We rent crop-spraying aircraft to farms by the week, and they come back dirty and knocked about.
We want a battery multirotor drone that sprays crops, made for us in series.

1. Volume and price: 1,000 a year, at no more than 5,500 US dollars each, ex works, with one battery.
2. Load: 30 litres of spray mix (30 kg). Without mix but with its battery it may weigh 45 kg, so that two people can lift it.
3. Endurance: hover for 7.5 minutes with a full tank, drawing no more than 11.5 kW. The battery must suit our chargers, which are for 14-cell lithium packs of 51.8 V.
4. Spraying: up to 12 L/min in total, with a drop size that the pilot can change in flight.
5. Size in use: it works from a pad of 3 x 3 m, with the propellers turning.
6. Size packed: 1.1 m long, 0.9 m wide and 0.75 m high, to fit our van racks. One person packs it without tools.
7. Safety: it must not take off with any part of its structure unlocked.
8. Rough handling: a hard landing of 3 g on all its feet with a full tank. The full tank must stay in place at 3 g in any direction.
9. Turnround: battery and tank come out without tools. The filter can be cleaned with the tank full, and a parked aircraft must not drain itself.
10. Environment: pesticide, liquid fertiliser, dust and sun, and a hose-down after every job.
11. Maker: a light-metal and plastics shop that buys in its motors and electronics. It doesn't lay up composites or cast metal.

**Design reasoning**

## What a full tank asks of the airframe

I aim at 40 kg with the battery, so take-off mass is 70 kg. Hover needs 70 x 9.81 / 4 = 172 N a rotor, and I size the structure for 330 N. A 3 g landing puts 70 x 9.81 x 3 / 4 = 515 N on each foot. The full tank with its pumps weighs about 34 kg, so 3 g on it is 1.0 kN.

## Three choices that set the layout

| Choice | Option | Result at the brief's limits |
|---|---|---|
| Rotors | **Four of 1,168 mm** | 4.3 m² of disc, at least 163 mm between neighbours |
| | Six, same gap, same pad | 891 mm each, 3.7 m²: 7% more induced power, and two more arms |
| | Eight, in coaxial pairs | Survives a dead motor, but doubles motors and controllers |
| Arms | **Fold sideways on two levels** | Rear arms park above the front ones |
| | Fold sideways on one level | Arms of 683 mm collide, as the hinges are 614 mm apart |
| | Pull-off arms | Loose parts, and power plugs in the dirt |
| Tank | **Dropped in between the beams** | Stands on the frame and lifts out upward; 0.67 m high packed |
| | Slung under the beams | Hangs all 34 kg on its locks, and comes out only from below, between the legs |

Four rotors win on price, though a dead motor brings the aircraft down. So the controller keeps it inside a set boundary, clear of people by a distance that has to be worked out. The folding blades also limit the diameter: stowed, 546 mm of blade lies along a 651 mm rear arm.

The frame slopes 15° to the rotor plane. That sets the hinges 2 x 307 x tan 15° = 165 mm apart in height, which gives the two levels.

## Power at the rotors and spray heads

Of the 11.5 kW, two atomizers may take 1.0 kW and two pumps 0.06 kW. This leaves 2.6 kW a motor, exactly the steady rating of the outrunner I buy.

- **Rotor:** I estimate its torque as 44 mm x thrust. That is 172 x 0.044 = 7.6 N m in hover, against 8 steady, and 14.5 N m at 330 N, against 15 peak. Both margins are under 6% and rest on my estimate, so the torque has to be measured with this propeller; if it comes out higher, the motor must grow. Direct drive needs no reducer. Two 15 x 32 x 9 mm ball bearings carry the shaft.
- **Yaw:** the motors are turned forward about their arms, by 4.5° in front, where this helps the rotor's reaction, and by 2° behind, where it works against it.
- **Atomizer:** a spinning disc lets speed set the drop size. Throwing 0.1 kg/s off a 25 mm radius at 12,000 rpm takes 0.1 x 0.025² x 1,257 = 0.08 N m, against 0.4.
- **Pumps:** two of 8 L/min, one for each atomizer.

## An arm that folds and still carries 225 N m

Peak thrust bends the hinge with 330 x 0.683 = 225 N m. The arm's two bushes are 47 mm apart between centres, so each takes 4.8 kN. The 8 mm steel pin is solid there and sees 4,800 / 50.3 = 95 MPa in shear. The 40 x 36 mm carbon tube sees 206 N m / 2,161 mm³ = 95 MPa at the root's mouth. The pin also bends between bush and fork, and holes notch the tube; both stresses have to be worked out before release. In aluminium, four tubes would weigh about 0.8 kg more.

An over-centre handle pulls the arm on its stop through a stud and disc springs. The 900 N at a lever of 40 mm gives 36 N m. Flight asks for far less: only a rear arm's thrust leans toward folding, with 330 x sin 2° x 0.651 = 7.5 N m, and its motor's reaction pushes it back on the stop. The handle stands 3 mm past centre, a catch hooks it, and a Hall switch in the catch tells the controller that it is home.

## Tank, battery and legs

The tank stands on two seats and, behind them, on the beams. Four guides stop it fore and aft, the beams stop it sideways, and two swing locks hold it down. Each lock takes about 570 N, since the tank tips about its seats. On a section of 33 x 6 mm that is 570 x 19 / 198 = 55 MPa, against 240. The guides and their screws still need a sum for 1.0 kN fore and aft. Two self-sealing couplings and one plug free the tank. Valves that are shut without current keep it from draining, and the filter head closes as its bowl is unscrewed.

The battery slides down two rails onto its socket and is held by thumb latches. It stores 51.8 x 30 = 1,554 Wh.

Each leg is one 25 x 1.5 mm tube. A 515 N foot load at a lever of 104 mm gives 53.6 N m / 614 mm³ = 87 MPa, against 240.

## How the shop makes it

At 1,000 a year an extrusion die pays and keeps machining short, so price decides for sliced extrusions in the hinge parts. The tank is rotationally moulded, as its tool is cheap for so large a hollow part.

| Pieces | Material | Process | What it asks of the shape |
|---|---|---|---|
| Side and cross beams | 6061-T6 | Extruded, sawn, milled, drilled | Thick walls only where screws sit |
| Hinge brackets, arm roots, motor bases | 6061-T6 | Extrusion slices, milled | One profile for all corners |
| Arm tubes | Carbon fibre | Bought cut and ground | Holes and slots only |
| Legs | 6061-T6 | Tube bending in T4, then aged | One radius, 56 mm |
| Cradle, pump plate, shelf, radar bracket | 5052-H32 | Laser cut, some bent | Flat blanks |
| Latch handle | Stainless 304 | Laser cut, formed | Channel of 2 mm |
| Hinge and latch pins | 42CrMo4 | Turned, nickel plated | Round shanks; seats milled on the latch pins |
| Tank | HDPE | Rotational moulding | 3.5 mm wall, round edges |
| Canopy, shells, tail cover | ASA | Injection moulding | 2.5 mm wall, draft |
| Leg mounts, tees, clips, tank seats | PA6-GF30 | Injection moulding | Cored, with draft |
| Guides, battery rails | Acetal | Sawn bar; rails also milled | Square section |

I buy the motors, speed controllers, blades, atomizers, pumps, valves, battery, sensors and fasteners.

## Leads and hoses through a hinge

The arms' leads and hoses run mostly inside the tubes and beams, where straps and crops can't catch them. They leave the arm by a window on its folding side and enter the beam through a bushed slot of 45 x 23 mm. The beams are only 14 x 26 mm inside, so the motor leads are threaded with bare contacts and get their plugs afterwards. Changing an arm therefore means taking plugs off. Both circuit boards are potted, and the covers only keep splashes off.

## Assembly and service

1. Bolt up the frame with its brackets, cradle and locks.
2. Fit the potted boards, controller and lower shells.
3. Fit the legs with their clamps already on, then the crossbars.
4. Build the arms with their leads and motors, pin them in, set the latches and fit the propellers.
5. Plug in the motors and close the covers.
6. Drop in the tank with its pumps, push the locks shut, slide in the battery, and connect the tank.

To pack, the user shuts the tank locks, lays the blades along the arms, and folds the front arms before the rear ones.

## Check against the brief

1. **Volume and price:** not costed; parts and hours have to be priced against the 5,500 dollars, battery included. Four rotors, sliced extrusions and the rotationally moulded tank serve the price.
2. **Load and mass:** not shown yet. 40 kg is my aim against 45, and the pieces' masses have to be added up. The tank should hold 30.5 L, to be tested.
3. **Endurance:** to be tested. 11.5 kW for 7.5 minutes is 1,438 Wh, 93% of the pack, and the motors hover at their full steady rating. There is little reserve, so the controller lands the aircraft by itself at a charge that the test has to set. At 11.5 kW this may be no more than 7%, or it cuts the 7.5 minutes short. The pack has 14 cells, as asked.
4. **Spraying:** the pumps are rated at 16 L/min; flow through the hoses and drop size are to be tested.
5. **Pad:** met, 2.71 x 2.50 m over the discs, against 3 x 3.
6. **Packed:** met, about 0.94 m long, under 0.80 m wide and 0.67 m high, against 1.1 x 0.9 x 0.75, without tools. Only friction holds the stowed blades, so each arm needs a holder for them, which isn't in the model yet.
7. **Unlocked parts:** each arm's latch has its switch; the controller's refusal to start is to be tested. Missed for the tank locks and the battery's latches, which have no switch, so that the pilot must check them. Each of these four needs a switch that the controller reads before it starts the motors; the extra leads and inputs have to be worked out.
8. **Rough handling:** to be tested. Legs and locks have margin, but a landing on one foot would bend a leg (about 350 MPa, against 240). Please tell me whether it must survive that too, which would take a thicker tube.
9. **Turnround:** met for battery and tank, whose latches, locks, couplings and plug all work by hand. That the filter head and the valves close tightly is to be tested.
10. **Environment:** to be tested. The boards, speed controllers, flight controller and receiver are potted or sealed, but the bays have only a strip of foam tape under one wall each. The battery, its blade socket and the electric units outside the covers (camera, radar, lamps, pumps, valves, flowmeter and atomizers) aren't specified as sealed, and must be.
11. **Maker:** met. No lay-up, no castings.

The frame joints are the tightest spot worked out so far. At peak thrust I estimate 420 MPa in the brackets' M6 screws. A2-70 ones would yield at 450, which is too little where a break drops the aircraft, so they are A4-80 (600 / 420 = 1.43). These screws also bend the beam's outer wall above and below the lead slot. At 5 mm it would see 225 of 240 MPa. It is 6 mm thick there, clear of the leads, which brings it to about 225 x (5 / 6)² = 156 MPa (240 / 156 = 1.54) and costs 0.08 kg for both beams. Screws and wall need a load test before series.

The aircraft drawn below doesn't have the four switches or the blade holders yet. Please hold its release until they are in, until the stresses in the hinge pins and arm tubes are worked out, and until the controller has its boundary and its self-landing, with the distance and the charge set.

design.py (build123d, millimetres) builds the pieces and their assembly, and ends with product, the parts list, where each made piece names the folder of its shop programs. Part 1 of 5:

FILE: design.py
"""Crop-spraying quadcopter, 30 litres: sloping ladder frame, four folding arms, drop-in tank, two centrifugal atomizers."""

import functools
import math
from collections import defaultdict
from contextlib import contextmanager

from build123d import *


# Two frames carry the sizes. AIR: its xy plane is that of the arms. DECK: its xy plane runs along the side beams.
# Both have their origin between the four hinges; the nose is toward -y, the aircraft's left toward +x.
STAND_HEIGHT, STAND_PITCH, SLOPE = 443, 5.5, 15
HINGE_X, HINGE_Y = 196, 307
ARM_SWEEP, FOLD = 32.5, 116
FRONT_ARM, REAR_ARM = 683, 651  # pivot to rotor axis
# Each motor is turned forward about its tube. In front that adds to the rotor's reaction torque and behind it takes from it, so the rear ones are turned less.
# The controller is levelled to the mean of the four axes; about it every motor yaws with its own reaction, by 87 mm x thrust in front and 46 behind.
FRONT_CANT, REAR_CANT = 4.5, 2  # at 8 the rear rotors would undo the front ones' yaw
PROP_ANGLES = (84, 92, 82, 95)  # from the arm to the blades

# Frame
BEAM_X, BEAM_W, BEAM_H, BEAM_L, BEAM_WALL, BEAM_FLANGE = 140, 20, 60, 760, 3, 6
SCREW_WALL, JOINT_WALL, RIB_Z, KEY_WAY = 6, 7.5, 13, 11  # from that height to the flanges, outer and inner wall are so thick, so that they don't pry on their screws
CROSS_Y, CROSS_W, CROSS_WALL, CROSS_FLANGE = 342, 24, 2, 7
CROSS_BOLTS = (6.5, 18)  # four A4-80 screws at each end, tightened to 6 kN, carry an arm's 170 N m
BOLT_Z, BRACKET_BOLTS, BRACKET_DOWEL, CABLE_WAY = 17, (-3, 12, 52), 42, 12  # from the hinge, along the beam; the two pairs nearest the cross beam share the arm's lift, and the dowels lie past the leg mount's screws
FRAME_DOWEL = (6, 12)  # two of them carry the arm's pitching moment from bracket to beam
WAY, WAY_WALL, WAY_FLANGE = (45, 23, 6.5), 1.5, 2  # the slot for an arm's leads and hose through bracket and beam: length, height, corner; its bush
NOTCH_Y, NOTCH, TRIM = 360, (44, 6.5), (24, 5, 1)  # the leads leave a beam by an open notch in its inner wall: height, corner; its trim: length, lips, wall
HOSE_Y, BEAM_DRAIN_Y, BEAM_DRAIN_D, GUTTER = 165, -290, 5, 0.8  # both holes lie between the thick walls, so far outward
LEAD_SEAL, PLUG_SEAL, TUBE_SEAL_BORE = (16, 12, 20, 2), (20, 10, 25, 2), 15  # split rubber grommets: hole, bore, flange, panel; the wider hole passes a plug
DROP_BUSH = (10, 12, 7, 18)  # a flanged bush lines the way of a hose: bore, outside, length, flange
DROP_D = DROP_BUSH[1] + 0.2
BAR_Y, BAR_W, BAR_WALL, BAR_L = -216, 25, 2, 296
BAY_COVER, BAY_CORNER, BAY_RISE, BAY_SCREW_X = (246, 64), 28, 15, 104  # width and length of the slope that rises from the bar to the canopy
SEAT_Y, SEAT_L, SEAT_W, SEAT_SCREW = -118, 56, 26, 14
GUIDE_Y, GUIDE = (-193.5, 185), (15, 15, 50)

# Tank lock, shut, about its pivot on top of the left beam: x points outward, y aft
LOCK_Y, LOCK_T, LOCK_L, LOCK_HUB, LOCK_SWING = -78, 6, 66, 9, 20
LOCK_NOSE, LOCK_NECK, LOCK_CORNER = 29, (22, 34), 3  # the nose's reach, and from where to where it grows out of the stem
LOCK_EYE_AT, LOCK_EYE, LOCK_RIM, LOCK_WAIST = (20, 74), 18, 4, 52  # the ring for a finger; up to its waist the lock stays within the beam, where a stowed blade passes
LOCK_POST, LOCK_DETENT = 46, 32  # from the pivot to the sleeve in the slot, and to the ball plunger
LOCK_SLEEVE_D, LOCK_SLEEVE_HEAD, LOCK_SLEEVE_LEAD, LOCK_PLAY = 8, (15, 2.5), 0.3, 0.3
PLUNGER, PLUNGER_SLOT, PLUNGER_BALL, PLUNGER_STROKE, DIMPLE = (4, 9), (0.6, 0.7), 2.5, 0.8, (1.5, 2)  # the ball's dimples: drill, countersink

# Hinge, in the bracket's frame: the pivot is z, x points outward, y to the middle of the frame
PIVOT_D, PIVOT_L, PIVOT_HEAD, PIVOT_HEAD_H, PIVOT_TAP = 8, 78, 13, 4, 8  # the thread ends inside the fork's plate: the pin is solid where it carries the arm
FORK_GAP, FORK_R, FORK_END, FORK_CORNER = 56, 20, 42, 8.5
PIVOT_BUSH, PIVOT_WASHER = (8, 10, 7.5, 15), (6.4, 12, 1.6)  # bore, outside, length, flange
FLANGE_T, FLANGE_END = 12, 62
POST_X, POST_Y, POST_H = -26, (-46, -18), 32
LINK_SLOT, LINK_SLOT_FLOOR = 8, -38.5
MOUNT_AT, MOUNT_SCREWS = (-30, 8), ((-10, 21), (-10, -21), (11, 19), (11, -19))

# Arm root and latch, in the arm's frame: x runs out along the arm, the arm folds toward +y
TUBE_D, TUBE_WALL, TUBE_START, TUBE_PAST = 40, 2, -14, 35
ROOT_X, ROOT_R, ROOT_H, ROOT_FLAT, ROOT_FLOOR = (-18, 58), 31, 53.8, 24, -30
TUBE_SEAT, SEAT_STOCK, SEAT_LEAD = 40.2, 0.4, 0.5  # root and motor base are extruded with stock and bored; the root has 0.1 a side for epoxy
WINDOW_X, WINDOW_H, ROOT_BEVEL = 22, 30, 14  # root and tube are open on the side to which the arm folds, so that no edge sweeps over the leads
LINER, LINER_X = (32, 35.95, 20), 20  # a plastic bush in the tube's mouth
COLLAR_X, EAR_Z, EAR_T, EAR_SCREW_Z, SLIT, SLIT_FROM = 36, 47, 14, 39, 1.5, 30
LUG_Z, LUG_Y, LUG_END = (8.8, 15), -50, 25
HANDLE_AT, ANCHOR_AT, CRANK = (16.5, -42.5), (-16.5, -40.5), (49.5, 4.5)  # shut, the stud lies 3 past the handle's pivot
HANDLE_W, HANDLE_T, HANDLE_L, HANDLE_BACK, HANDLE_EYE, HANDLE_WEB, HEEL_X, DOWEL_D, DOWEL_L = 17, 2, 108, 12, 7, 55, 12, 5, 10
LATCH_PIN_D, LONG_PIN, SHORT_PIN, PIN_FLAT, STUD_SEAT, SPRING_SEAT = 8, 23, 17.2, 2.5, 7.5, 10.5  # the short pin's length lies between its head and its circlip
PIN_HEAD, PIN_GROOVE, CIRCLIP_T = (10, 1.5), (7.6, 0.9, 1.5), 0.8  # diameter, height; diameter, width and the end beyond it, for DIN 471
STUD_L, STUD_TAIL, STUD_AF = 75, 6, 6
# The shoulder screw is tightened on the stud's end, and shims set the springs. Of their 2 mm of travel these use 52% when shut (900 N) and 63% at dead centre (1060 N).
DISC_SPRING, SPRING_PACKS, SHIM_T = (5.2, 10), 8, 0.5
SHOULDER, SHOULDER_HEAD, SHOULDER_THREAD = (5, 25), (9, 4), 8
SAFETY_X, SAFETY_L, SAFETY_WALL, SAFETY_GAP, SAFETY_DRAFT, SAFETY_OPEN = 84, 12, 2.5, 0.4, 0.6, 6  # the handle's safety catch, so far from its pivot
SAFETY_EDGE, SAFETY_PLAY, LEAF_T, BARB, THUMB_TAB = -2, 1.5, 3, (1.8, 4), (10, 5)  # the cheek's edge that it hooks behind; the barb's reach and length; the tab's length and rise
SENSOR_D, SENSOR_L, SENSOR_BOSS, MAGNET_Y = 5, 19, 8.2, 1.5  # the catch's Hall switch reads a magnet in the handle's cheek
SENSOR_FLAT, SENSOR_NECK, SENSOR_GAP, PEG_PLAY = 2, (3.5, 15), 0.8, 0.1  # its flat, from the axis; its neck, which pegs the catch to the tube; from its boss to the handle
BAND_X, BAND_L, BAND_D = 212, 34, 45
CLIP_T, CLIP_WALL, CLIP_MOUTH, CLIP_SCREW = 22, 3, 41.5, 17
WHIP_X, WHIP_L = 392, 108

# Motor head, about the rotor axis, with z = 0 on the arm's axis and x outward
BASE_L, BASE_WALL, DECK_Z, DECK_W, DECK_T, DECK_TIP, BASE_FOOT, JAW_W, CLAMP_Z, CLAMP_X = 70, 3, 32, 132, 5, 8, -32, 24, -26, 12
MOTOR_SCREWS, BASE_SLIT = (16, 28), 3
BASE_SEAT = 40.05  # H7, on the ground tube: clamping draws the threads beside the slit 0.25 together, and the holes of guard and cone allow 0.4
KEY_BOLT_X, KEY_BOLT_D, KEY_SEAT = 6, 4.1, 10  # a bolt through base and tube sets cant and length: the outer hole on the left, the inner on the right
MOTOR_D, MOTOR_FOOT, CAN_Z, BOSS_Z, BOSS_D, SHAFT_D, BEARING_D, BEARING_W, BEARING_Z = 120, 37, (44, 78), 88, 48, 15, 32, 9, (37, 61)
HUB_SCREWS, HUB_L, HUB_W, HUB_T, BLOCK_L, BLOCK_W, BLOCK_H, BLOCK_EYE, PILOT_D = (14, 9), 108, 32, 4, 44, 30, 12, 7, 10
BLADE_PIVOT, BLADE_EYE, BLADE_T, WASHER_T = 38, 15, 10, 1
BLADE = ((60, 29, 9.5, 0, 0, 0), (85, 38, 9.5, 8, 3, 0), (115, 61, 8.5, 15, 10, 0), (150, 83, 7.5, 17, 16, 0), (195, 90, 6.7, 15, 18, 0), (245, 86, 6, 12, 17, 0), (305, 77, 5.4, 9.5, 16, 1),
         (385, 65, 4.5, 7, 14, 1), (470, 53, 3.5, 6, 13, 0), (536, 42, 2.8, 5, 13, -2), (570, 30, 2.2, 4, 15, -5), (584, 14, 1.6, 4, 19, -7))  # radius, chord, thickness, pitch angle, sweep, rise
GUARD_WALL, GUARD_TOP, GUARD_DRAFT, GUARD_COLLAR = 2.5, 45, 2, 3
GUARD_PLAN = ((76, -40), (76, 40), (24, 72), (-24, 72), (-84, 32), (-84, -32))
GUARD_SCREW_Z, DRAIN_X, DRAIN_D = 28, 53, 28  # the hole under the guard passes the atomizer's plug
ESC_X, ESC_W, ESC_Z, STRAP_X, STRAP_W, LEAD_HOLE_X = (-216, -88), 56, (23, 50), (-176, -112), 4.8, -140
ESC_FOOT, ESC_NECK, ESC_FORK, NAV_LIGHT = 11, (-64, 34), ((-72, 17), (-56, 33), (-10, 33), (-10, 22.5), (-37, 22.5)), (6, 38, 16)
STALK_SCREWS, STALK_D, STALK_WALL, STALK_Z, STALK_BOLTS = (22, 6.5), 22, 1.5, (-48, -200), (-74, -190)
CONE_D, CONE_H, CONE_FOOT, SOCKET_L = 65, 26, 7, 48
ATOMIZER_Z, ATOMIZER_D, ATOMIZER_NECK, ATOMIZER_SHAFT, PIPE_X = (-180, -200, -263, -313), 40, 28, 8, 36
DISC_D, DISC_Z, DISC_T, DISC_VANES = 50, -325, 2, 12

# Landing gear, standing: x, y and the height of the tube's centre line over that of the feet
LEG_D, LEG_WALL, LEG_BEND, LEG_NECK, SLEEVE_T, SLEEVE_L = 25, 1.5, 56, 62, 2.5, 40
LEG = ((180, -424, 97), (186, -366, 0), (186, -266, 0), (186, -175, 83), (182, 250, 83), (180, 342, 0), (178, 498, 0))
MOUNT_D, MOUNT_L, MOUNT_T, MOUNT_BOSS, MOUNT_EAR, MOUNT_BOLT = 32, 44, 4, 12, 5.6, 30
TEE_L, TEE_WALL, TEE_EAR, TEE_GAP, TEE_SCREW, TEE_END, TEE_NOSE = 30, 3.5, 4, 1, 24, 33, 11
TEE_CLAMP, TEE_SINK = (22, 9), 7.2  # x and z of the screw that clamps each pair on its leg before bar or lamp goes on, and its countersink
FRONT_BAR, REAR_BAR, CROSSBAR_T, CROSSBAR_WALL = (351, 30, 204), (322, 20, 228), 15, 1.5  # length, width, height over the feet
LAMP, LAMP_INSET = (46, 78, 20), 14
RADAR_D, RADAR_L, RADAR_DROP, RADAR_BACK, RADAR_SCREW, RADAR_BOLTS, RADAR_PLATE, RADAR_T, RADAR_BEND = 68, 112, 44, 46, 20, 62, (160, 76), 3, 3
SHEET_T, SHEET_BEND, CRUSH_D, TIE_DROP = 2, 2, 8, 40

# Covers, in the deck's frame
WALL, WELL_D, WELL_BOSS, WELL_FLOOR = 2.5, 8.5, 13, 3
CANOPY = ((-466, (0, 16), (60, 13), (70, 13), (86, 8), (102, -1), (114, -20)), (-440, (0, 44), (68, 39), (80, 44), (96, 36), (118, 26), (137, -6)),
          (-405, (0, 66), (78, 60), (94, 67), (112, 58), (140, 48), (167, 10)), (-365, (0, 80), (88, 74), (106, 82), (126, 74), (156, 63), (188, 28)),
          (-320, (0, 85), (96, 81), (114, 88), (132, 83), (158, 73), (184, 43)), (-265, (0, 88), (104, 85), (122, 92), (136, 89), (152, 76), (169, 46)),
          (-205, (0, 90), (108, 87), (124, 94), (137, 91), (150, 75), (162, 48)), (-145, (0, 90), (108, 87), (124, 94), (137, 91), (150, 75), (161, 48)))  # y; x, z from the middle outward
CANOPY_FACE, CANOPY_SKIRT, CANOPY_BLEND, COVER_DRAFT = (-462, -3), -45, 9, 3
FOREHEAD_Z, FOREHEAD_SLOPE, FOREHEAD_R = 18, 52, 50  # the face rounds into the top
NOSE_RIM = ((-480, -27), (-449, -27), (-420, -14), (-393, -3))
CANOPY_RIM = ((-385, 32), (-356, 36), (-350, 48), (-292, 44), (-245, 30), (-215, 14), (-130, 14))
HORN_END = ((-156, 0), (-160, 55), (-202, 105))
CANOPY_BAY, HORN_FOOT, BROW = ((98, -298.5), (127, -268), (127, -130)), 57, ((72, -3), (98, -29))
CANOPY_WELL, NOSE_POST, POST_SEAM, POST_PILOT = -254, (112, -420), 24, 17
NOSE_PLAN, NOSE_FLOOR, NOSE_CHINE = ((-60, -461), (115, -461), (165, -404), (168, -388), (132, -324), (-60, -324)), -62, -45
NOSE_SCREW_X, NOSE_DRAIN, TAIL_DRAIN, SHELL_DRAIN_D = 70, (60, -435), (100, 358), 5  # the drains lie at the shells' lowest places
CONTROLLER, CONTROLLER_FEET, RECEIVER_AT, RECEIVER = (104, 56, 22), (32, 18), (100, -320), (44, 30, 12)
# On four hollow silicone balls the controller swings at 14 Hz upright and 9 Hz sideways; the rotors run at 30 Hz and more.
DAMPER, DAMPER_BOSS, DAMPER_WALL, DAMPER_STUD = (15, 14), (8, 4), 0.8, 5
SHELF_X, SHELF_Y, SHELF_T, SHELF_SCREWS = 149, (-374, -294), 3, (80, 104)  # the controller's shelf, on the front cross beam
BULKHEAD_Y, BULKHEAD_T, TAPE, TAPE_SET = -300, 1.6, (6, 3), 2  # the canopy's rear wall; foam tape under it and under the tail cover's, and its height when pressed
BEZEL, BEZEL_WALL, BEZEL_SKIRT, BEZEL_Z, BEZEL_SCREW, BEZEL_EYE = (158, 38, 9), 2, 2, -24, 56, (76, 22)
CAMERA_Y, CAMERA_DROP, CAMERA_LUG, CAMERA_PLATE, CAMERA_SCREW, CAMERA, CAMERA_TILT, CAMERA_SEAL_X = -366, 14, 22, (64, 26), 25, (150, 30, 26), 15, 45
TAIL_PLAN, TAIL_TOP, TAIL_EDGE = ((-60, 214), (149.5, 214), (149.5, 398), (134, 412), (-60, 412)), 100, 9
TAIL_SIDE, TAIL_REAR, TAIL_FRONT, TAIL_BAY = ((149, 66), (124, 100)), ((410, 60), (374, 100)), ((290, 100), (216, 62)), (121, 330.5)
TAIL_WELLS, ANTENNA_AT, ANTENNA_BOSS, ANTENNA_SEAT, ANTENNA = (290, 373), (123, 349), 34, 104, (28, 52)
TRAY_X, TRAY_TONGUE, FEED_AT, FEED_SLOT, PAYLOAD_AT = 126, 332, (15, 382), 12.5, (66, 388)  # the battery's leads are laid into open slots
BOARD_T, BOARD_GAP, REAR_BOARD, FRONT_BOARD, BOARD_CORNER, BOARD_SCREW_X, BOARD_HOLE = 2, 5, (210, 80), (190, 56), 4, 68, 6.4
REAR_BOARD_Z, FRONT_BOARD_Z, REAR_ROW, FRONT_ROW = 14, -4, 44, 19  # heights of the boards' middles and of the rear row of plugs; the front rows lie so far off the middle
POT_H, POT_WALL, POT_GAP, POT_COVER, POT_SHOULDER, POT_DRAFT = 14, 2, 1, 5, 9, 0.6  # each board is potted in a tray, so deep that only its sealed sockets stand out
POT_SLEEVE_D, POT_SLEEVE_HEAD, POT_SLEEVE_L, POT_SLEEVE_LEAD = 6, 8, BOARD_GAP + BOARD_T + 0.2, 0.3  # its screws clamp metal sleeves, whose heads stand just clear of the board
HEADER_H, FEED_PLUG = 14, (24, 28)  # the sockets' height over the board; width and height of the battery's, with their right-angle plugs
TERMINALS = {"battery": (FEED_AT[0], 6), "rear motor": (44, (9, -9)), "front motor": (88, (12, -6))}  # x, and z of plus and minus: sealed single-pole sockets
TERMINAL_PIN, PIN_GRID, BATTERY_PINS, MOTOR_PINS = 1.475, 2.54, 9, 4  # they are pressed in, on square fields of so many rows
REAR_PLUGS = {"link": -22, "payload": 14, "switch": 38, "signal": 54, "atomizer": 82}  # x; most stand on both sides
FRONT_PLUGS = {"controller": 0, "switch": 30, "signal": 46, "link": -48, "radar": -24, "lamp": 8, "camera": 24, "receiver": 42}
ROUND_PLUG, ROUND_THREAD = (18, 40), (12, 1, 8)  # M12 plugs at the atomizers and the junction box: diameter, length; their thread: diameter, pitch, length
LEAD_PLUG, LEAD_PLUG_Y, LEAD_PLUG_Z, CONTACT_X = (13, 44), (-420, -436), (-14, -30), 14  # the front motors' leads part in the nose
MOTOR_PLUG_RISE, MOTOR_PLUG_L = 10, 22  # the motors' right-angle plugs: from the socket's mouth to the lead's axis, and from the socket's axis to the lead's seal
MOTOR_PLUG_FINGER, MOTOR_PLUG_PLAY = (8, 1.5, 6), 0.1  # four fingers key each on its square socket: width, thickness, length

# Tank and battery, in the deck's frame
TANK_WALL, TANK_EDGE, SHOULDER_EDGE, TANK_BLEND, TANK_FLOOR = 3.5, 12, 16, 5, -250
SHOULDER_SIDE = ((-150, 72), (56, 30), (78, 30), (108, 84), (197, 84), (198, 128), (90, 162), (-136, 142), (-168, 110), (-167, 98))
SHOULDER_FRONT, SHOULDER_CORNER = ((170, 30), (181, 110), (104, 158)), ((142, -168), (182, -122))
BELLY_SIDE = ((-198, -150), (-150, TANK_FLOOR), (32, TANK_FLOOR), (176, 0), (177, 110), (-128, 110), (-130, 46), (-201, 24))
BELLY_FRONT, BELLY_CORNER = ((72, TANK_FLOOR), (124, -170), (126, 110)), ((98, -202), (132, -168))
PANEL, PANEL_X, PANEL_BLEND = ((-122, -44), (-114, -120), (-72, -148), (6, -148), (48, -104), (76, -44)), 119, 6  # the floor of the panel that is sunk into each flank
POCKET_X, POCKET_Y, POCKET_R, POCKET_DRAFT, POCKET_PLAY = 103, (-60, -4), 6, 2, 1  # a pocket under each shoulder, whose ledge lies so far under the lock's nose
NECK_AT, NECK, NECK_R, NECK_EDGE, NECK_TILT, FILLER = (-120, 104, 169), (106, 156), 42, 6, (-7, -17), (86, 136)
COLLAR_T, LID_Z, LID_WALL = 3, (3.5, 18), 2
OUTLET_Y, OUTLET_D, GAUGE_Y, GAUGE_D, WELL_NUT_AT, WELL_NUT_D, PLATE_GAP = -70, 25, -116, 12, ((46, -118), (28, -22)), 8, 3
TANK_SEAL_GAP, TANK_SEAL_T = 2.5, 3.1  # between a fitting and its hole, and the rubber's free thickness
OUTLET_TAIL, OUTLET_PORT, MANIFOLD, MANIFOLD_Z = 38, (14, 31), 16, (-14, -32)  # the filter's head: its length, its two ports, and width and heights of the arm that carries them
OUTLET_HEX, OUTLET_HEX_H, OUTLET_HEX_PLAY = 36, 4, 0.5  # the hexagon under its flange sits in the pump plate, which takes the torque of bowl and cap
COUPLING, COUPLING_SEAT, COUPLING_AT = (18, 56), 14, (86, -60)  # x and z: the hoses part behind the tank, so that it lifts out
PLATE_X, PLATE_Y, PUMP_AT, PUMP_D, PUMP_L, PUMP_SCREW, METER_Y, METER, HUB_Y, JUNCTION = 96, (-172, 34), (66, -50), 52, 96, 26, -150, (130, 36, 34), 12, (64, 36, 20)
BATTERY_Y, BATTERY, CRADLE_FLOOR, CRADLE_L, CRADLE_TOP, SOCKET, SOCKET_SCREW = 262, (238, 120, 186), -92, 106, 28, (90, 28, 20), 36
RAIL_Y, RAIL, RAIL_SINK, CRADLE_SCREW_Y = 232, (14, 14, 76), 7, 286
RAIL_NOTCH, RAIL_NOTCH_Z = 3.5, (-7, 6)  # the battery's hook drops in here

PITCH = {3: 0.5, 4: 0.7, 5: 0.8, 6: 1.0, 8: 1.25}
CLEAR = {3: 3.4, 4: 4.5, 5: 5.5, 6: 6.6, 8: 8.5}
TAPPING_PILOT, HEAD_WAY = 2.3, 8
X, Y, Z = Vector(1, 0, 0), Vector(0, 1, 0), Vector(0, 0, 1)
UP = (Align.CENTER, Align.CENTER, Align.MIN)
SIDES = (1, -1)


def sin(angle):
    return math.sin(math.radians(angle))


def cos(angle):
    return math.cos(math.radians(angle))


def tan(angle):
    return math.tan(math.radians(angle))


def point(frame, *at):
    return (frame * Pos(*at)).position


def way(frame, along):
    return (frame * Pos(along)).position - frame.position


def toward(at, along):
    """A frame at a point, with z along a direction."""
    return Plane(origin=at, z_dir=along).location


def corners(x, y):
    return [(i * x, j * y) for i in SIDES for j in SIDES]


def anticlockwise(outline):
    area = sum(a[0] * b[1] - a[1] * b[0] for a, b in zip(outline, [*outline[1:], outline[0]]))
    return outline if area > 0 else outline[::-1]


def mirrored(half):
    """An outline from its half on +x."""
    return [*half, *((-x, y) for x, y in reversed(half) if x)]


AIR = Pos(0, 0, STAND_HEIGHT) * Rot(-STAND_PITCH, 0, 0)
DECK = AIR * Rot(SLOPE, 0, 0)
HINGE_Z, HINGE_RUN = HINGE_Y * tan(SLOPE), HINGE_Y / cos(SLOPE)
BEAM_OUT, BEAM_IN, BEAM_TOP = BEAM_X + BEAM_W / 2, BEAM_X - BEAM_W / 2, BEAM_H / 2
FLANGE_BACK = BEAM_OUT - HINGE_X
FLANGE_FACE = FLANGE_BACK + FLANGE_T
ARM_IN_BRACKET, BEAM_IN_BRACKET = Rot(0, 0, -ARM_SWEEP), Pos(FLANGE_BACK, 0, 0) * Rot(SLOPE, 0, 0)
PARKED = Rot(0, 0, FOLD - ARM_SWEEP)
CLIP_Y = (BAND_X - FLANGE_BACK * cos(FOLD - ARM_SWEEP)) / sin(FOLD - ARM_SWEEP)
CLIP_Z = CLIP_Y * tan(SLOPE)
BASE_R, GUARD_FLOOR = TUBE_D / 2 + BASE_WALL, BASE_FOOT - GUARD_WALL
BLADE_Z = BOSS_Z + HUB_T + BLOCK_H / 2
FEET_Z = LEG_D / 2 + SLEEVE_T
NECK_TOP = Pos(NECK_AT) * Rot(*NECK_TILT, 0)
SHELF_TOP = BEAM_TOP + SHELF_T
PLATE_Z = TANK_FLOOR - PLATE_GAP - SHEET_T
LOCK_SCREWS, PLUNGER_AT = (LOCK_Y, LOCK_Y + LOCK_POST), (-LOCK_DETENT * sin(LOCK_SWING / 2), LOCK_DETENT * cos(LOCK_SWING / 2))
LOCK_SLEEVE_L = LOCK_T + LOCK_PLAY
LOCK_SLEEVE_H = LOCK_SLEEVE_L + LOCK_SLEEVE_HEAD[1]
CRANK_AT = (HANDLE_AT[0] + CRANK[0], HANDLE_AT[1] + CRANK[1])
LINK_L = math.dist(CRANK_AT, ANCHOR_AT)
SPRING_SET = STUD_L + SHOULDER[1] - LINK_L - SHIM_T
SENSOR_Z, SENSOR_TIP = -HANDLE_W / 2 - SENSOR_GAP - SENSOR_BOSS / 2, HANDLE_AT[1] + MAGNET_Y - SENSOR_D / 2


# ---------------------------------------------------------------- features that many pieces share

def hole(at, along, d, depth, tap=False, ream=False, sink=0, run_on=3):
    return dict(at=Vector(at), along=Vector(along).normalized(), d=d, depth=depth, tap=tap, ream=ream, sink=sink, run_on=run_on)


def rod(at, along, d, length, mode=Mode.ADD, draft=0):
    """A round boss or bore from a point along a direction; draft narrows it on its way."""
    with Locations(toward(at, along)):
        if draft:
            Cone(d / 2, d / 2 - length * tan(draft), length, align=UP, mode=mode)
        else:
            Cylinder(d / 2, length, align=UP, mode=mode)


def drill(holes):
    """Drilled holes with the drill's point; a tapped one runs on some pitches at its core size."""
    drills = []
    for h in holes:
        core, full = (h["d"] - PITCH[h["d"]], h["depth"] + h["run_on"] * PITCH[h["d"]]) if h["tap"] else (h["d"], h["depth"])
        mouth = [(h["sink"] / 2, -1), (h["sink"] / 2, 0), (h["d"] / 2, (h["sink"] - h["d"]) / 2)] if h["sink"] else [(h["d"] / 2, -1)]
        thread = [(h["d"] / 2, h["depth"]), (core / 2, h["depth"])] if h["tap"] else []
        drills.append(toward(h["at"], h["along"]) * turned([(0, -1), *mouth, *thread, (core / 2, full), (0, full + 0.3 * core)]))
    add(drills, mode=Mode.SUBTRACT)


def turned(profile):
    """A body of revolution about z from (r, z) points."""
    with BuildPart() as p:
        with BuildSketch(Plane.XZ):
            Polygon(*profile, align=None)
        revolve(axis=Axis.Z)
    return p.part


def slab(plane, outline, start, end, taper=0):
    """An outline on a plane, extruded between two levels along the plane's normal."""
    with BuildPart() as p:
        with BuildSketch(plane.offset(start)):
            Polygon(*anticlockwise(outline), align=None)
        extrude(amount=end - start, taper=taper)
    return p.part


def block(x, y, z, mode=Mode.ADD):
    with Locations((sum(x) / 2, sum(y) / 2, sum(z) / 2)):
        Box(abs(x[1] - x[0]), abs(y[1] - y[0]), abs(z[1] - z[0]), mode=mode)


def side_facets(line):
    """Facets across the aircraft, from a side view (y, z) that runs anticlockwise."""
    return [(Vector(0, *a), Vector(0, b[1] - a[1], a[0] - b[0])) for a, b in zip(line, line[1:])]


def front_facets(line):
    """Facets on both flanks, from the right half of a front view (x, z) that runs anticlockwise."""
    return [(Vector(s * a[0], 0, a[1]), Vector(s * (b[1] - a[1]), 0, a[0] - b[0])) for a, b in zip(line, line[1:]) for s in SIDES]


def plan_facets(line, z, lean, across=Vector(-1, 1, 1)):
    """Walls from half a plan that runs anticlockwise at height z, and their mirror images; lean tilts them inward as they rise."""
    out = []
    for a, b in zip(line, line[1:]):
        normal = Vector(b[1] - a[1], a[0] - b[0], 0).normalized() * cos(lean) + Z * sin(lean)
        twin = [Vector(*(i * k for i, k in zip(v, across))) for v in (Vector(*a, z), normal)]
        out += [(Vector(*a, z), normal)] + [tuple(twin)] * ((twin[1] - normal).length > 1e-6)
    return out


def faceted(facets, inset=0, edge=0):
    """The body behind all facets, less a wall of inset, with its edges rounded."""
    with BuildPart() as p:
        Box(1200, 1200, 1200)
        for at, normal in facets:
            split(bisect_by=Plane(origin=at - normal.normalized() * inset, z_dir=normal), keep=Keep.BOTTOM)
        if edge > inset:
            fillet(p.edges(), edge - inset)
    return p.part


# ---------------------------------------------------------------- frame

def side_beam_holes(side):
    """In the beam's own frame: its middle is the origin, and it lies on that side of the aircraft."""
    out, inward, holes = side * BEAM_W / 2, X * -side, []
    for end in SIDES:
        bolts = [(1, end * CROSS_Y + y, z) for y, z in corners(*CROSS_BOLTS)] + [(-1, end * (HINGE_RUN - run), z) for run in BRACKET_BOLTS for z in (BOLT_Z, -BOLT_Z)]
        for face, y, z in bolts:  # a bolt's head passes the near wall and clamps the far one
            near, far = (SCREW_WALL, JOINT_WALL)[::face]
            holes += [hole((face * out, y, z), inward * face, KEY_WAY, near + 0.5), hole((-face * out, y, z), inward * -face, CLEAR[6], far + 1)]
        holes += [hole((out, end * (HINGE_RUN - BRACKET_DOWEL), z), inward, FRAME_DOWEL[0] + 0.05, SCREW_WALL + 1, ream=True) for z in (BOLT_Z, -BOLT_Z)]
        holes += [hole((out, end * (HINGE_RUN - CLIP_Y / cos(SLOPE) - k * sin(SLOPE)), -end * k * cos(SLOPE)), inward, 4, SCREW_WALL + 1.5, tap=True) for k in (CLIP_SCREW, -CLIP_SCREW)]
    holes += [hole((-out, y, z), -inward, 4, JOINT_WALL + 1.5, tap=True) for y in (*GUIDE_Y, RAIL_Y, CRADLE_SCREW_Y) for z in (BOLT_Z, -BOLT_Z)]
    holes += [hole((0, y, BEAM_TOP), -Z, 4, BEAM_FLANGE + 1.5, tap=True) for y in (CANOPY_WELL, BAR_Y, SEAT_Y - SEAT_SCREW, SEAT_Y + SEAT_SCREW, *LOCK_SCREWS, *TAIL_WELLS)]
    holes += [hole((s * PLUNGER_AT[0], LOCK_Y + PLUNGER_AT[1], BEAM_TOP), -Z, DIMPLE[0], DIMPLE[0], sink=DIMPLE[1]) for s in SIDES]  # the tank lock's detents, shut and open
    return holes + [hole((side * GUTTER, y, -BEAM_TOP), Z, d, depth + 1) for y, d, depth in ((HOSE_Y, DROP_D, BEAM_TOP - RIB_Z), (BEAM_DRAIN_Y, BEAM_DRAIN_D, BEAM_FLANGE))]


def side_beam_section(side):
    with BuildSketch(Plane.ZX) as s:
        RectangleRounded(BEAM_H, BEAM_W, 1.5)
        RectangleRounded(2 * RIB_Z, BEAM_W - 2 * BEAM_WALL, 1, mode=Mode.SUBTRACT)
        with Locations((0, side * (JOINT_WALL - SCREW_WALL) / 2)):
            RectangleRounded(BEAM_H - 2 * BEAM_FLANGE, BEAM_W - JOINT_WALL - SCREW_WALL, 0.5, mode=Mode.SUBTRACT)
    return s.sketch


def side_beam(side):
    with BuildPart() as p:
        extrude(side_beam_section(side), BEAM_L / 2, both=True)
        with BuildSketch(Plane.YZ):
            with GridLocations(2 * (HINGE_RUN - CABLE_WAY), 0, 2, 1):
                RectangleRounded(*WAY)
        extrude(amount=side * BEAM_W, mode=Mode.SUBTRACT)
        with BuildSketch(Plane.YZ):
            with GridLocations(BEAM_L, 0, 2, 1):
                RectangleRounded(BEAM_L - 2 * NOTCH_Y, *NOTCH)
        extrude(amount=-side * BEAM_W, mode=Mode.SUBTRACT)
        drill(side_beam_holes(side))
    return p.part


def make_side_beam_left():
    return side_beam(1)


def make_side_beam_right():
    return side_beam(-1)


def cross_beam_holes():
    """The board's side is +y. Both cross beams are drilled alike."""
    holes = [hole((s * BEAM_IN, y, z), X * -s, 6, 14, tap=True) for s in SIDES for y, z in corners(*CROSS_BOLTS)]
    holes += [hole((x, CROSS_W / 2, z), -Y, 3, 8, tap=True) for x, z in corners(BOARD_SCREW_X, BOLT_Z)]
    holes += [hole((s * x, 0, BEAM_TOP), -Z, 4, 9, tap=True) for x in SHELF_SCREWS for s in SIDES]
    return holes + [hole((s * NOSE_SCREW_X, 0, -BEAM_TOP), Z, 4, 9, tap=True) for s in SIDES]


def cross_beam_section():
    with BuildSketch(Plane.YZ) as s:
        RectangleRounded(CROSS_W, BEAM_H, 1.5)
        RectangleRounded(CROSS_W - 2 * CROSS_WALL, 2 * (BOLT_Z - CROSS_FLANGE), 2, mode=Mode.SUBTRACT)
        with Locations(*corners(CROSS_W / 4 + 1, BEAM_TOP - 4.5)):
            RectangleRounded(CROSS_W / 4, 5, 1.5, mode=Mode.SUBTRACT)
    return s.sketch


def make_cross_beam():
    with BuildPart() as p:
        extrude(cross_beam_section(), BEAM_IN, both=True)
        drill(cross_beam_holes())
    return p.part


def box_tube(width, height, wall, length, holes):
    with BuildPart() as p:
        with BuildSketch(Plane.YZ):
            RectangleRounded(width, height, wall + 0.5)
            RectangleRounded(width - 2 * wall, height - 2 * wall, 0.5, mode=Mode.SUBTRACT)
        extrude(amount=length / 2, both=True)
        drill(holes)
    return p.part


def far_wall_holes(at, along, size, wall):
    """For an M4 screw whose head passes the near wall of a box tube and clamps the far one."""
    return [hole(at, along, HEAD_WAY, wall + 1), hole(at, along, CLEAR[4], size + 1)]


def tank_bar_holes():
    return [h for s in SIDES for h in far_wall_holes((s * BEAM_X, 0, BAR_W / 2), -Z, BAR_W, BAR_WALL)] + [hole((s * BAY_SCREW_X, 0, BAR_W / 2), -Z, TAPPING_PILOT + 0.1, BAR_WALL + 1) for s in SIDES]


def make_tank_bar():
    return box_tube(BAR_W, BAR_W, BAR_WALL, BAR_L, tank_bar_holes())


def bay_cover_foot():
    """It lies on the tank bar; y runs back from the start of the bend."""
    with BuildSketch() as s:
        Rectangle(BAY_COVER[0], BAR_W, align=(Align.CENTER, Align.MIN))
        fillet(s.vertices().group_by(Axis.Y)[-1], 4)
        with Locations((0, BAR_W / 2)), GridLocations(2 * BAY_SCREW_X, 0, 2, 1):
            Circle(CLEAR[3] / 2, mode=Mode.SUBTRACT)
    return s.sketch


def bay_cover_slope():
    """y runs back to the end of the bend."""
    with BuildSketch() as s:
        Rectangle(*BAY_COVER, align=(Align.CENTER, Align.MAX))
        chamfer(s.vertices().group_by(Axis.Y)[0], BAY_CORNER)
    return s.sketch


def make_bay_cover():
    centre = Z * (SHEET_T + SHEET_BEND)
    with BuildPart() as p:
        extrude(bay_cover_foot(), SHEET_T)
        with BuildSketch(Plane.XZ):
            Rectangle(BAY_COVER[0], SHEET_T, align=(Align.CENTER, Align.MIN))
        revolve(axis=Axis(centre, -X), revolution_arc=BAY_RISE)
        extrude(Pos(centre) * Rot(-BAY_RISE, 0, 0) * Pos(-centre) * bay_cover_slope(), SHEET_T)
    return p.part


def tank_seat_body(inset=0):
    """A saddle on the beam, whose top lies under the tank's shoulder."""
    (y0, z0), (y1, z1) = SHOULDER_SIDE[:2]
    top = side_facets([(y1 - SEAT_Y, z1 - BEAM_TOP), (y0 - SEAT_Y, z0 - BEAM_TOP)])
    walls = plan_facets([(-1, -SEAT_L / 2), (SEAT_W / 2, -SEAT_L / 2)], 0, 10) + plan_facets([(SEAT_W / 2, -1), (SEAT_W / 2, 1)], 0, 2) + plan_facets([(1, SEAT_L / 2), (-1, SEAT_L / 2)], 0, 10)
    return faceted(top + walls + [(Z * -10, -Z)], inset, 4)


def well(at, top):
    """A screw's well down to a floor at that point, and its hole."""
    rod(Vector(at) + Z * WELL_FLOOR, Z, WELL_D, top - at[2], Mode.SUBTRACT, -0.5)
    rod(Vector(at) - Z, Z, CLEAR[4], WELL_FLOOR + 2, Mode.SUBTRACT)


def tank_seat_room():
    with BuildPart() as p:
        add(tank_seat_body(WALL))
        for s in SIDES:
            rod((0, s * SEAT_SCREW, 0), Z, WELL_BOSS, 50, Mode.SUBTRACT, -0.5)
    return p.part


def make_tank_seat():
    with BuildPart() as p:
        add(tank_seat_body())
        split(bisect_by=Plane.XY)
        for s in SIDES:
            well((0, s * SEAT_SCREW, 0), 50)
        add(tank_seat_room(), mode=Mode.SUBTRACT)
    return p.part


def tank_guide_holes():
    return [hole((GUIDE[0], 0, z), -X, CLEAR[4], GUIDE[0] + 1, sink=9.4) for z in (BOLT_Z, -BOLT_Z)]


def make_tank_guide():
    """Four of them, inside the side beams, keep the tank from sliding fore and aft."""
    with BuildPart() as p:
        block((0, GUIDE[0]), (-GUIDE[1] / 2, GUIDE[1] / 2), (-GUIDE[2] / 2, GUIDE[2] / 2))
        drill(tank_guide_holes())
    return p.part


def tank_lock_outline():
    """Swung out, the nose's flank lies flush with the beam's inner face. The ends of the slot are its stops."""
    flank, ring_r = -BEAM_W / 2 / cos(LOCK_SWING), LOCK_EYE / 2 + LOCK_RIM
    nose = [(-LOCK_NOSE, LOCK_L), (-LOCK_NOSE, (LOCK_NOSE + flank) / tan(LOCK_SWING)), (flank - LOCK_NECK[1] * tan(LOCK_SWING), LOCK_NECK[1])]
    stem = [(-LOCK_HUB, LOCK_NECK[0]), (-LOCK_HUB, 0), (LOCK_HUB, 0), (LOCK_HUB, LOCK_WAIST)]
    out, end = (v + ring_r for v in LOCK_EYE_AT)
    chord, bow = 2 * LOCK_POST * sin(LOCK_SWING / 2), LOCK_POST * (1 - cos(LOCK_SWING / 2))
    with BuildSketch() as s:
        Polygon(*nose, *stem, (out, LOCK_WAIST + (out - LOCK_HUB) / 2), (out, end), (LOCK_HUB, end), (-LOCK_HUB, LOCK_L), align=None)
        fillet([v for v in s.vertices() if v.X < 0 < v.Y], LOCK_CORNER)
        fillet([v for v in s.vertices() if v.X > 0 and v.Y > 0], ring_r)
        Circle(LOCK_HUB)
        Circle((LOCK_SLEEVE_D + LOCK_PLAY) / 2, mode=Mode.SUBTRACT)
        with Locations(LOCK_EYE_AT):
            Circle(LOCK_EYE / 2, mode=Mode.SUBTRACT)
        with Locations(Rot(0, 0, LOCK_SWING / 2) * Pos(0, LOCK_POST - bow / 2)):
            SlotCenterToCenter(chord - 2 * LOCK_PLAY, LOCK_SLEEVE_D + bow + LOCK_PLAY, mode=Mode.SUBTRACT)
    return s.sketch


def tank_lock_holes():
    return [hole((*PLUNGER_AT, LOCK_T), -Z, PLUNGER[0], LOCK_T + 1.5, tap=True)]


def make_tank_lock():
    """One lies on each beam, under the tank's shoulder; the right one is turned over. Its nose stands over the ledge of the tank's pocket, and keeps the tank down."""
    with BuildPart() as p:
        extrude(tank_lock_outline(), LOCK_T)
        drill(tank_lock_holes())
    return p.part


def make_tank_lock_sleeve():
    """Its screw clamps it on the beam, and the lock swings free under its head."""
    r, head, lead = LOCK_SLEEVE_D / 2, LOCK_SLEEVE_HEAD[0] / 2, LOCK_SLEEVE_LEAD
    with BuildPart() as p:
        add(turned([(0, 0), (r - lead, 0), (r, lead), (r, LOCK_SLEEVE_L), (head, LOCK_SLEEVE_L), (head, LOCK_SLEEVE_H), (0, LOCK_SLEEVE_H)]))
        rod((0, 0, 0), Z, CLEAR[4], LOCK_SLEEVE_H, Mode.SUBTRACT)
    return p.part


def cradle_holes():
    """(y, z, d) in each upright: for its own screws, and ways to the rear brackets' bolts; the first pair lies behind it."""
    columns = [(RAIL_Y, CLEAR[4]), (CRADLE_SCREW_Y, CLEAR[4]), *((HINGE_RUN - run, KEY_WAY) for run in BRACKET_BOLTS[1:])]
    return [(y - BATTERY_Y, z, d) for y, d in columns for z in (BOLT_Z, -BOLT_Z)]


CRADLE_VENT, CRADLE_VENT_X, SOCKET_WAY = (44, 70), 86, (50, 16)


def cradle_floor_openings():
    with BuildSketch() as s:
        RectangleRounded(*SOCKET_WAY, 6)
        with GridLocations(2 * SOCKET_SCREW, 0, 2, 1):
            Circle(CLEAR[4] / 2)
        with GridLocations(2 * CRADLE_VENT_X, 0, 2, 1):
            RectangleRounded(*CRADLE_VENT, 10)
    return s.sketch


def make_battery_cradle():
    with BuildPart() as p:
        with BuildSketch(Plane.XZ) as s:
            with Locations((0, CRADLE_FLOOR)):
                Rectangle(2 * BEAM_IN, CRADLE_TOP - CRADLE_FLOOR, align=(Align.CENTER, Align.MIN))
            fillet(s.vertices().group_by(Axis.Y)[0], SHEET_BEND + SHEET_T)
            with Locations((0, CRADLE_FLOOR + SHEET_T)):
                RectangleRounded(2 * (BEAM_IN - SHEET_T), 150, SHEET_BEND, align=(Align.CENTER, Align.MIN), mode=Mode.SUBTRACT)
        extrude(amount=CRADLE_L / 2, both=True)
        with BuildSketch(Plane.YZ):
            for y, z, d in cradle_holes():
                with Locations((y, z)):
                    Circle(d / 2)
        extrude(amount=BEAM_OUT, both=True, mode=Mode.SUBTRACT)
        extrude(Pos(0, 0, CRADLE_FLOOR) * cradle_floor_openings(), SHEET_T, dir=Z, mode=Mode.SUBTRACT)
    return p.part


def battery_rail_holes():
    return [hole((RAIL[0], 0, z), -X, CLEAR[4], RAIL[0] + 1) for z in (BOLT_Z, -BOLT_Z)]


RAIL_Z, RAIL_LEAD, RAIL_TAPER = (CRADLE_TOP - RAIL[2], CRADLE_TOP), 20, (4, 30)  # the taper: so much a side, at that angle

def make_battery_rail():
    with BuildPart() as p:
        add(slab(Plane.YZ, mirrored([(RAIL[1] / 2, RAIL_Z[0]), (RAIL[1] / 2, RAIL_Z[1] - RAIL_TAPER[0] / tan(RAIL_TAPER[1])), (RAIL[1] / 2 - RAIL_TAPER[0], RAIL_Z[1])]), 0, RAIL[0]))
        split(bisect_by=Plane(origin=(RAIL[0] / 2, 0, RAIL_Z[1] - 3), z_dir=(sin(RAIL_LEAD), 0, cos(RAIL_LEAD))), keep=Keep.BOTTOM)
        drill(battery_rail_holes())
        for h in battery_rail_holes():  # the heads lie under the path of the battery's hook
            rod(h["at"], h["along"], HEAD_WAY, RAIL_SINK, Mode.SUBTRACT)
        block((RAIL[0] - RAIL_NOTCH, RAIL[0]), (-RAIL[1], RAIL[1]), RAIL_NOTCH_Z, Mode.SUBTRACT)
    return p.part


# ---------------------------------------------------------------- hinge and latch

ANCHOR = point(ARM_IN_BRACKET, *ANCHOR_AT, 0)


def bracket_outline():
    with BuildSketch() as s:
        with BuildLine():
            nose = Vector(FLANGE_FACE, FORK_END)
            touch = nose.normalized().rotate(Axis.Z, -math.degrees(math.acos(FORK_R / nose.length))) * FORK_R
            Polyline(touch, nose, (FLANGE_FACE, FLANGE_END), (FLANGE_BACK, FLANGE_END), (FLANGE_BACK, POST_Y[0]), (POST_X, POST_Y[0]), (POST_X, -FORK_R), (0, -FORK_R))
            ThreePointArc((0, -FORK_R), (FORK_R, 0), touch)
        make_face()
        fillet([v for v in s.vertices() if v.X < POST_X + 0.1], 1)
    return s.sketch


def flange_holes(hand):
    """From the back of the flange; hand -1 is the mirror image in z."""
    flip = lambda v: Vector(v.X, v.Y, hand * v.Z)
    holes = [hole(flip(point(BEAM_IN_BRACKET, 0, run, z)), X, 6, FLANGE_T + 2, tap=True) for run in BRACKET_BOLTS for z in (BOLT_Z, -BOLT_Z)]
    return holes + [hole(flip(point(BEAM_IN_BRACKET, 0, BRACKET_DOWEL, z)), X, FRAME_DOWEL[0], FRAME_DOWEL[1] - SCREW_WALL + 0.5, ream=True) for z in (BOLT_Z, -BOLT_Z)]


def way_plane(hand):
    """The back of the flange at the middle of the cable way, with x along the beam."""
    return Plane.YZ.offset(FLANGE_BACK) * Rot(0, 0, hand * SLOPE) * Pos(CABLE_WAY, 0)


def mount_holes(side):
    """For the leg mount. Both plates have them, since a bracket serves at the front and, turned over, at the rear."""
    return [hole((MOUNT_AT[0] + x, MOUNT_AT[1] + y, side * PIVOT_L / 2), Z * -side, 4, 12.5, tap=True) for x, y in MOUNT_SCREWS]


BRACKET_BORES = [hole(Z * PIVOT_L / 2, -Z, PIVOT_D, PIVOT_L + 1, ream=True), hole(ANCHOR + Z * POST_H / 2, -Z, LATCH_PIN_D, POST_H + 1, ream=True)]


def hinge_bracket(hand):
    with BuildPart() as p:
        extrude(bracket_outline(), PIVOT_L / 2, both=True)
        with BuildSketch(Plane.YZ.offset(FLANGE_FACE)):
            with Locations((POST_Y[1], 0)):
                RectangleRounded(100, FORK_GAP, FORK_CORNER, align=(Align.MIN, Align.CENTER))
        extrude(amount=FORK_R - FLANGE_FACE, mode=Mode.SUBTRACT)
        block((POST_X, 30), (-60, 0), (-FORK_GAP / 2, FORK_GAP / 2), Mode.SUBTRACT)
        block((LINK_SLOT_FLOOR, 0), (-60, POST_Y[1]), (-LINK_SLOT / 2, LINK_SLOT / 2), Mode.SUBTRACT)
        rod((LINK_SLOT_FLOOR, POST_Y[1], 0), X, LINK_SLOT, 20, Mode.SUBTRACT)
        for s in SIDES:
            block((-60, 0), (-60, -FORK_R), (s * POST_H / 2, s * 50), Mode.SUBTRACT)
        with BuildSketch(way_plane(hand)):
            RectangleRounded(*WAY)
        extrude(amount=FLANGE_T, mode=Mode.SUBTRACT)
        drill([*BRACKET_BORES, *mount_holes(1), *mount_holes(-1), *flange_holes(hand)])
    return p.part


def make_hinge_bracket_left():
    return hinge_bracket(1)


def make_hinge_bracket_right():
    return hinge_bracket(-1)


BUSH_L, BUSH_FLANGE_T, BUSH_DRAFT, BUSH_ROUND = FLANGE_T + BEAM_WALL + 0.2, 1.2, 0.55, 1


def way_outline(grow):
    with BuildSketch() as s:
        RectangleRounded(WAY[0] + 2 * grow, WAY[1] + 2 * grow, WAY[2] + grow)
    return s.sketch


def hinge_bush_bore():
    with BuildPart() as p:
        extrude(Pos(0, 0, BUSH_FLANGE_T) * way_outline(-WAY_WALL), -BUSH_L - BUSH_FLANGE_T, taper=BUSH_DRAFT)
    return p.part


def make_hinge_bush():
    """It lines the slot through bracket and beam; its flange stands on z = 0."""
    with BuildPart() as p:
        extrude(way_outline(-0.05), -BUSH_L, taper=BUSH_DRAFT)
        extrude(way_outline(WAY_FLANGE), BUSH_FLANGE_T)
        add(hinge_bush_bore(), mode=Mode.SUBTRACT)
        fillet([edge for end in (0, -1) for edge in p.faces().sort_by(Axis.Z)[end].inner_wires()[0].edges()], BUSH_ROUND)
    return p.part


PIN_PLAY, PIN_LEAD, PIVOT_END = 0.05, 0.5, 0.1 - PIVOT_L
PIVOT_HOLE = hole(Z * PIVOT_END, Z, 6, PIVOT_TAP, tap=True, run_on=1.6)


def make_pivot_pin():
    with BuildPart() as p:
        r = (PIVOT_D - PIN_PLAY) / 2
        add(turned([(0, 0), (r, 0), (r, PIVOT_END + PIN_LEAD), (r - PIN_LEAD, PIVOT_END), (0, PIVOT_END)]))
        with BuildSketch():
            RegularPolygon(PIVOT_HEAD / 2, 6, major_radius=False)
        extrude(amount=PIVOT_HEAD_H)
        drill([PIVOT_HOLE])
    return p.part


def tube_seat(mouth, along, d, length):
    """The bore for an arm's tube, with a lead-in."""
    rod(mouth, along, d, length, Mode.SUBTRACT)
    rod(mouth, along, d + 2 * SEAT_LEAD, SEAT_LEAD, Mode.SUBTRACT, 45)


def arm_root_section():
    with BuildSketch(Plane.YZ) as s:
        Circle(ROOT_R)
        RectangleRounded(EAR_T, 2 * EAR_Z, 4)
        with Locations((ROOT_FLOOR, 0)):
            Rectangle(10, 2 * LUG_Z[1], align=(Align.MIN, Align.CENTER))
            Rectangle(10, 2 * LUG_Z[0], align=(Align.MAX, Align.CENTER), mode=Mode.SUBTRACT)
        with Locations(*(((LUG_Y + ROOT_FLOOR + 2) / 2, k * sum(LUG_Z) / 2) for k in SIDES)):
            RectangleRounded(ROOT_FLOOR + 2 - LUG_Y, LUG_Z[1] - LUG_Z[0], 0.5)
        Circle(TUBE_SEAT / 2 - SEAT_STOCK, mode=Mode.SUBTRACT)
    return s.sketch


STOP_FACE = Plane(origin=point(Rot(0, 0, ARM_SWEEP), POST_X, 0, 0), z_dir=way(Rot(0, 0, ARM_SWEEP), -X))
ROOT_CORNER = 6.5
EAR_SCREW_X = (COLLAR_X + ROOT_X[1]) / 2
ROOT_BORES = [hole(Z * ROOT_H / 2, -Z, PIVOT_BUSH[1], ROOT_H + 1, ream=True), hole((*HANDLE_AT, LUG_Z[1]), -Z, DOWEL_D, 2 * LUG_Z[1] + 1, ream=True)]


def arm_root_holes():
    return [hole((EAR_SCREW_X, EAR_T / 2, s * EAR_SCREW_Z), -Y, CLEAR[4], EAR_T + 1) for s in SIDES]


def window_outline():
    with BuildSketch(Plane.XZ) as s:
        with Locations((WINDOW_X, 0)):
            RectangleRounded(60, WINDOW_H, ROOT_CORNER, align=(Align.MAX, Align.CENTER))
    return s.sketch


def make_arm_root():
    with BuildPart() as p:
        extrude(Pos(ROOT_X[0], 0, 0) * arm_root_section(), ROOT_X[1] - ROOT_X[0], dir=X)
        tube_seat(X * ROOT_X[1], -X, TUBE_SEAT, ROOT_X[1] - ROOT_X[0])
        block((-30, COLLAR_X), (ROOT_FLAT, 40), (-50, 50), Mode.SUBTRACT)
        for s in SIDES:
            with BuildSketch(Plane.XZ):
                with Locations((COLLAR_X, s * ROOT_H / 2)):
                    RectangleRounded(80, 40, ROOT_CORNER, align=(Align.MAX, Align.MIN if s > 0 else Align.MAX))
            extrude(amount=40, both=True, mode=Mode.SUBTRACT)
        with BuildSketch():
            with Locations((LUG_END, ROOT_FLOOR)):
                RectangleRounded(60, 40, ROOT_CORNER, align=(Align.MIN, Align.MAX))
        extrude(amount=20, both=True, mode=Mode.SUBTRACT)
        split(bisect_by=STOP_FACE, keep=Keep.BOTTOM)
        extrude(window_outline(), ROOT_R, dir=Y, mode=Mode.SUBTRACT)
        split(bisect_by=Plane(origin=(ROOT_X[0], ROOT_FLAT - ROOT_BEVEL, 0), z_dir=(1, -1, 0)))
        block((SLIT_FROM, 70), (-SLIT / 2, SLIT / 2), (-50, 50), Mode.SUBTRACT)
        drill(ROOT_BORES + arm_root_holes())
    return p.part


def handle_cheek():
    """One cheek, in the handle's frame: its pivot is the origin and the arm lies toward +y."""
    heel, back = ROOT_FLOOR - HANDLE_AT[1], SHEET_BEND + HANDLE_T - HANDLE_BACK
    with BuildSketch() as s:
        with BuildLine():
            Polyline((0, -HANDLE_EYE), (HANDLE_WEB - 18, -HANDLE_EYE), (HANDLE_WEB - 14, back), (HANDLE_L, back), (HANDLE_L, 0), (CRANK[0] + 4, CRANK[1] + HANDLE_EYE),
                     (HEEL_X + 6, CRANK[1] + HANDLE_EYE), (HEEL_X + 5, heel), (HEEL_X, heel), (0, HANDLE_EYE))
            ThreePointArc((0, HANDLE_EYE), (-HANDLE_EYE, 0), (0, -HANDLE_EYE))
        make_face()
    return s.sketch


HANDLE_FLAT, SAFETY_WINDOW = HANDLE_W / 2 - HANDLE_T - SHEET_BEND, (SAFETY_X - SAFETY_L / 2 - 1, SAFETY_X + SAFETY_L / 2 + 1)


def latch_handle_holes():
    """Both cheeks have a seat for the magnet, since a handle serves either way up."""
    pins = [hole((*at, HANDLE_W / 2), -Z, d, HANDLE_W + 1, ream=True) for at, d in (((0, 0), DOWEL_D + 0.05), (CRANK, LATCH_PIN_D))]
    return pins + [hole((SAFETY_X, MAGNET_Y, HANDLE_W / 2), -Z, 3.1, HANDLE_W + 1)]


def make_latch_handle():
    with BuildPart() as p:
        for s in SIDES:
            extrude(Pos(0, 0, s * HANDLE_W / 2) * handle_cheek(), HANDLE_T, dir=Z * -s)
        with BuildSketch(Plane.YZ.offset(HANDLE_WEB)):
            with Locations((-HANDLE_BACK, 0)):
                RectangleRounded(30, HANDLE_W, SHEET_BEND + HANDLE_T, align=(Align.MIN, Align.CENTER))
            with Locations((HANDLE_T - HANDLE_BACK, 0)):
                RectangleRounded(30, HANDLE_W - 2 * HANDLE_T, SHEET_BEND, align=(Align.MIN, Align.CENTER), mode=Mode.SUBTRACT)
            with Locations((SHEET_BEND + HANDLE_T - HANDLE_BACK, 0)):
                Rectangle(40, 40, align=(Align.MIN, Align.CENTER), mode=Mode.SUBTRACT)
        extrude(amount=HANDLE_L - HANDLE_WEB)
        for s in SIDES:
            block(SAFETY_WINDOW, (-HANDLE_BACK, SAFETY_EDGE), (s * HANDLE_FLAT, s * HANDLE_W), Mode.SUBTRACT)
        drill(latch_handle_holes())
    return p.part


def pin_seat(seat, cross):
    """The stud lies along x; on that side is a flat seat for it, or for the springs."""
    block((PIN_FLAT, LATCH_PIN_D), (-5, 5), (-seat / 2, seat / 2), Mode.SUBTRACT)
    drill([cross])


LONG_PIN_HOLE, SHORT_PIN_HOLE = hole(X * PIN_FLAT, -X, 4, 9, tap=True), hole(X * PIN_FLAT, -X, SHOULDER[0] + 0.1, 8)
SHORT_PIN_END = SHORT_PIN / 2 + PIN_GROOVE[1] + PIN_GROOVE[2]


def make_long_pin():
    with BuildPart() as p:
        Cylinder((LATCH_PIN_D - PIN_PLAY) / 2, LONG_PIN)
        chamfer(p.edges().filter_by(GeomType.CIRCLE), PIN_LEAD)
        pin_seat(STUD_SEAT, LONG_PIN_HOLE)
    return p.part


def make_short_pin():
    """Its head is at -z, its circlip at +z."""
    with BuildPart() as p:
        rod(Z * -SHORT_PIN / 2, Z, LATCH_PIN_D - PIN_PLAY, SHORT_PIN / 2 + SHORT_PIN_END)
        chamfer(p.edges().group_by(Axis.Z)[-1], PIN_LEAD)
        rod(Z * -SHORT_PIN / 2, -Z, *PIN_HEAD)
        add(Pos(0, 0, SHORT_PIN / 2) * ring(PIN_GROOVE[0], PIN_HEAD[0], PIN_GROOVE[1]), mode=Mode.SUBTRACT)
        pin_seat(SPRING_SEAT, SHORT_PIN_HOLE)
    return p.part


# The safety catch is glued round the tube, whose axis is x. The handle shuts toward +y, between the leaf above it and the switch's boss below.
# The switch goes in from outside while the glue is wet. Its neck passes the catch and the tube's wall, and so sets the catch within 0.3 degree and 0.1 along the tube.
SAFETY_R, LEAF_Z = TUBE_SEAT / 2 + SAFETY_WALL, HANDLE_W / 2 + SAFETY_GAP
LEAF_ROOT, BARB_Y, LEAF_KNEE = -math.sqrt(SAFETY_R ** 2 - LEAF_Z ** 2), HANDLE_AT[1] + SAFETY_EDGE - SAFETY_PLAY, HANDLE_AT[1] - HANDLE_BACK - 1
SENSOR_MOUTH, SENSOR_STOP = Vector(0, SENSOR_TIP - 1, SENSOR_Z), Pos(0, SENSOR_TIP + SENSOR_L, SENSOR_Z) * Rot(90, 0, 0)


def safety_leaf():
    """The barb's face is undercut, so that a pull on the handle draws it in; its back is the lead-in."""
    reach, outer, tip = HANDLE_W / 2 - BARB[0], LEAF_Z + LEAF_T, (LEAF_KNEE - THUMB_TAB[0], LEAF_Z + THUMB_TAB[1])
    return [(LEAF_ROOT + 2, LEAF_Z - 1), (LEAF_ROOT - 0.5, LEAF_Z - 1), (LEAF_ROOT - 1.5, LEAF_Z), (BARB_Y, LEAF_Z), (BARB_Y + 0.4, reach), (BARB_Y - 0.4, reach), (BARB_Y - BARB[1], LEAF_Z),
            (LEAF_KNEE, LEAF_Z), tip, (tip[0] + 1, tip[1] + 2), (LEAF_KNEE + 0.5, outer), (LEAF_ROOT, outer), (LEAF_ROOT + 2, outer + 1.5)]


def sensor_section(grow=0):
    """The switch's barrel; the flat faces the magnet."""
    with BuildSketch() as s:
        Circle(SENSOR_D / 2 + grow)
        with Locations((0, SENSOR_FLAT + grow)):
            Rectangle(2 * SENSOR_D, SENSOR_D, align=(Align.CENTER, Align.MIN), mode=Mode.SUBTRACT)
    return s.sketch
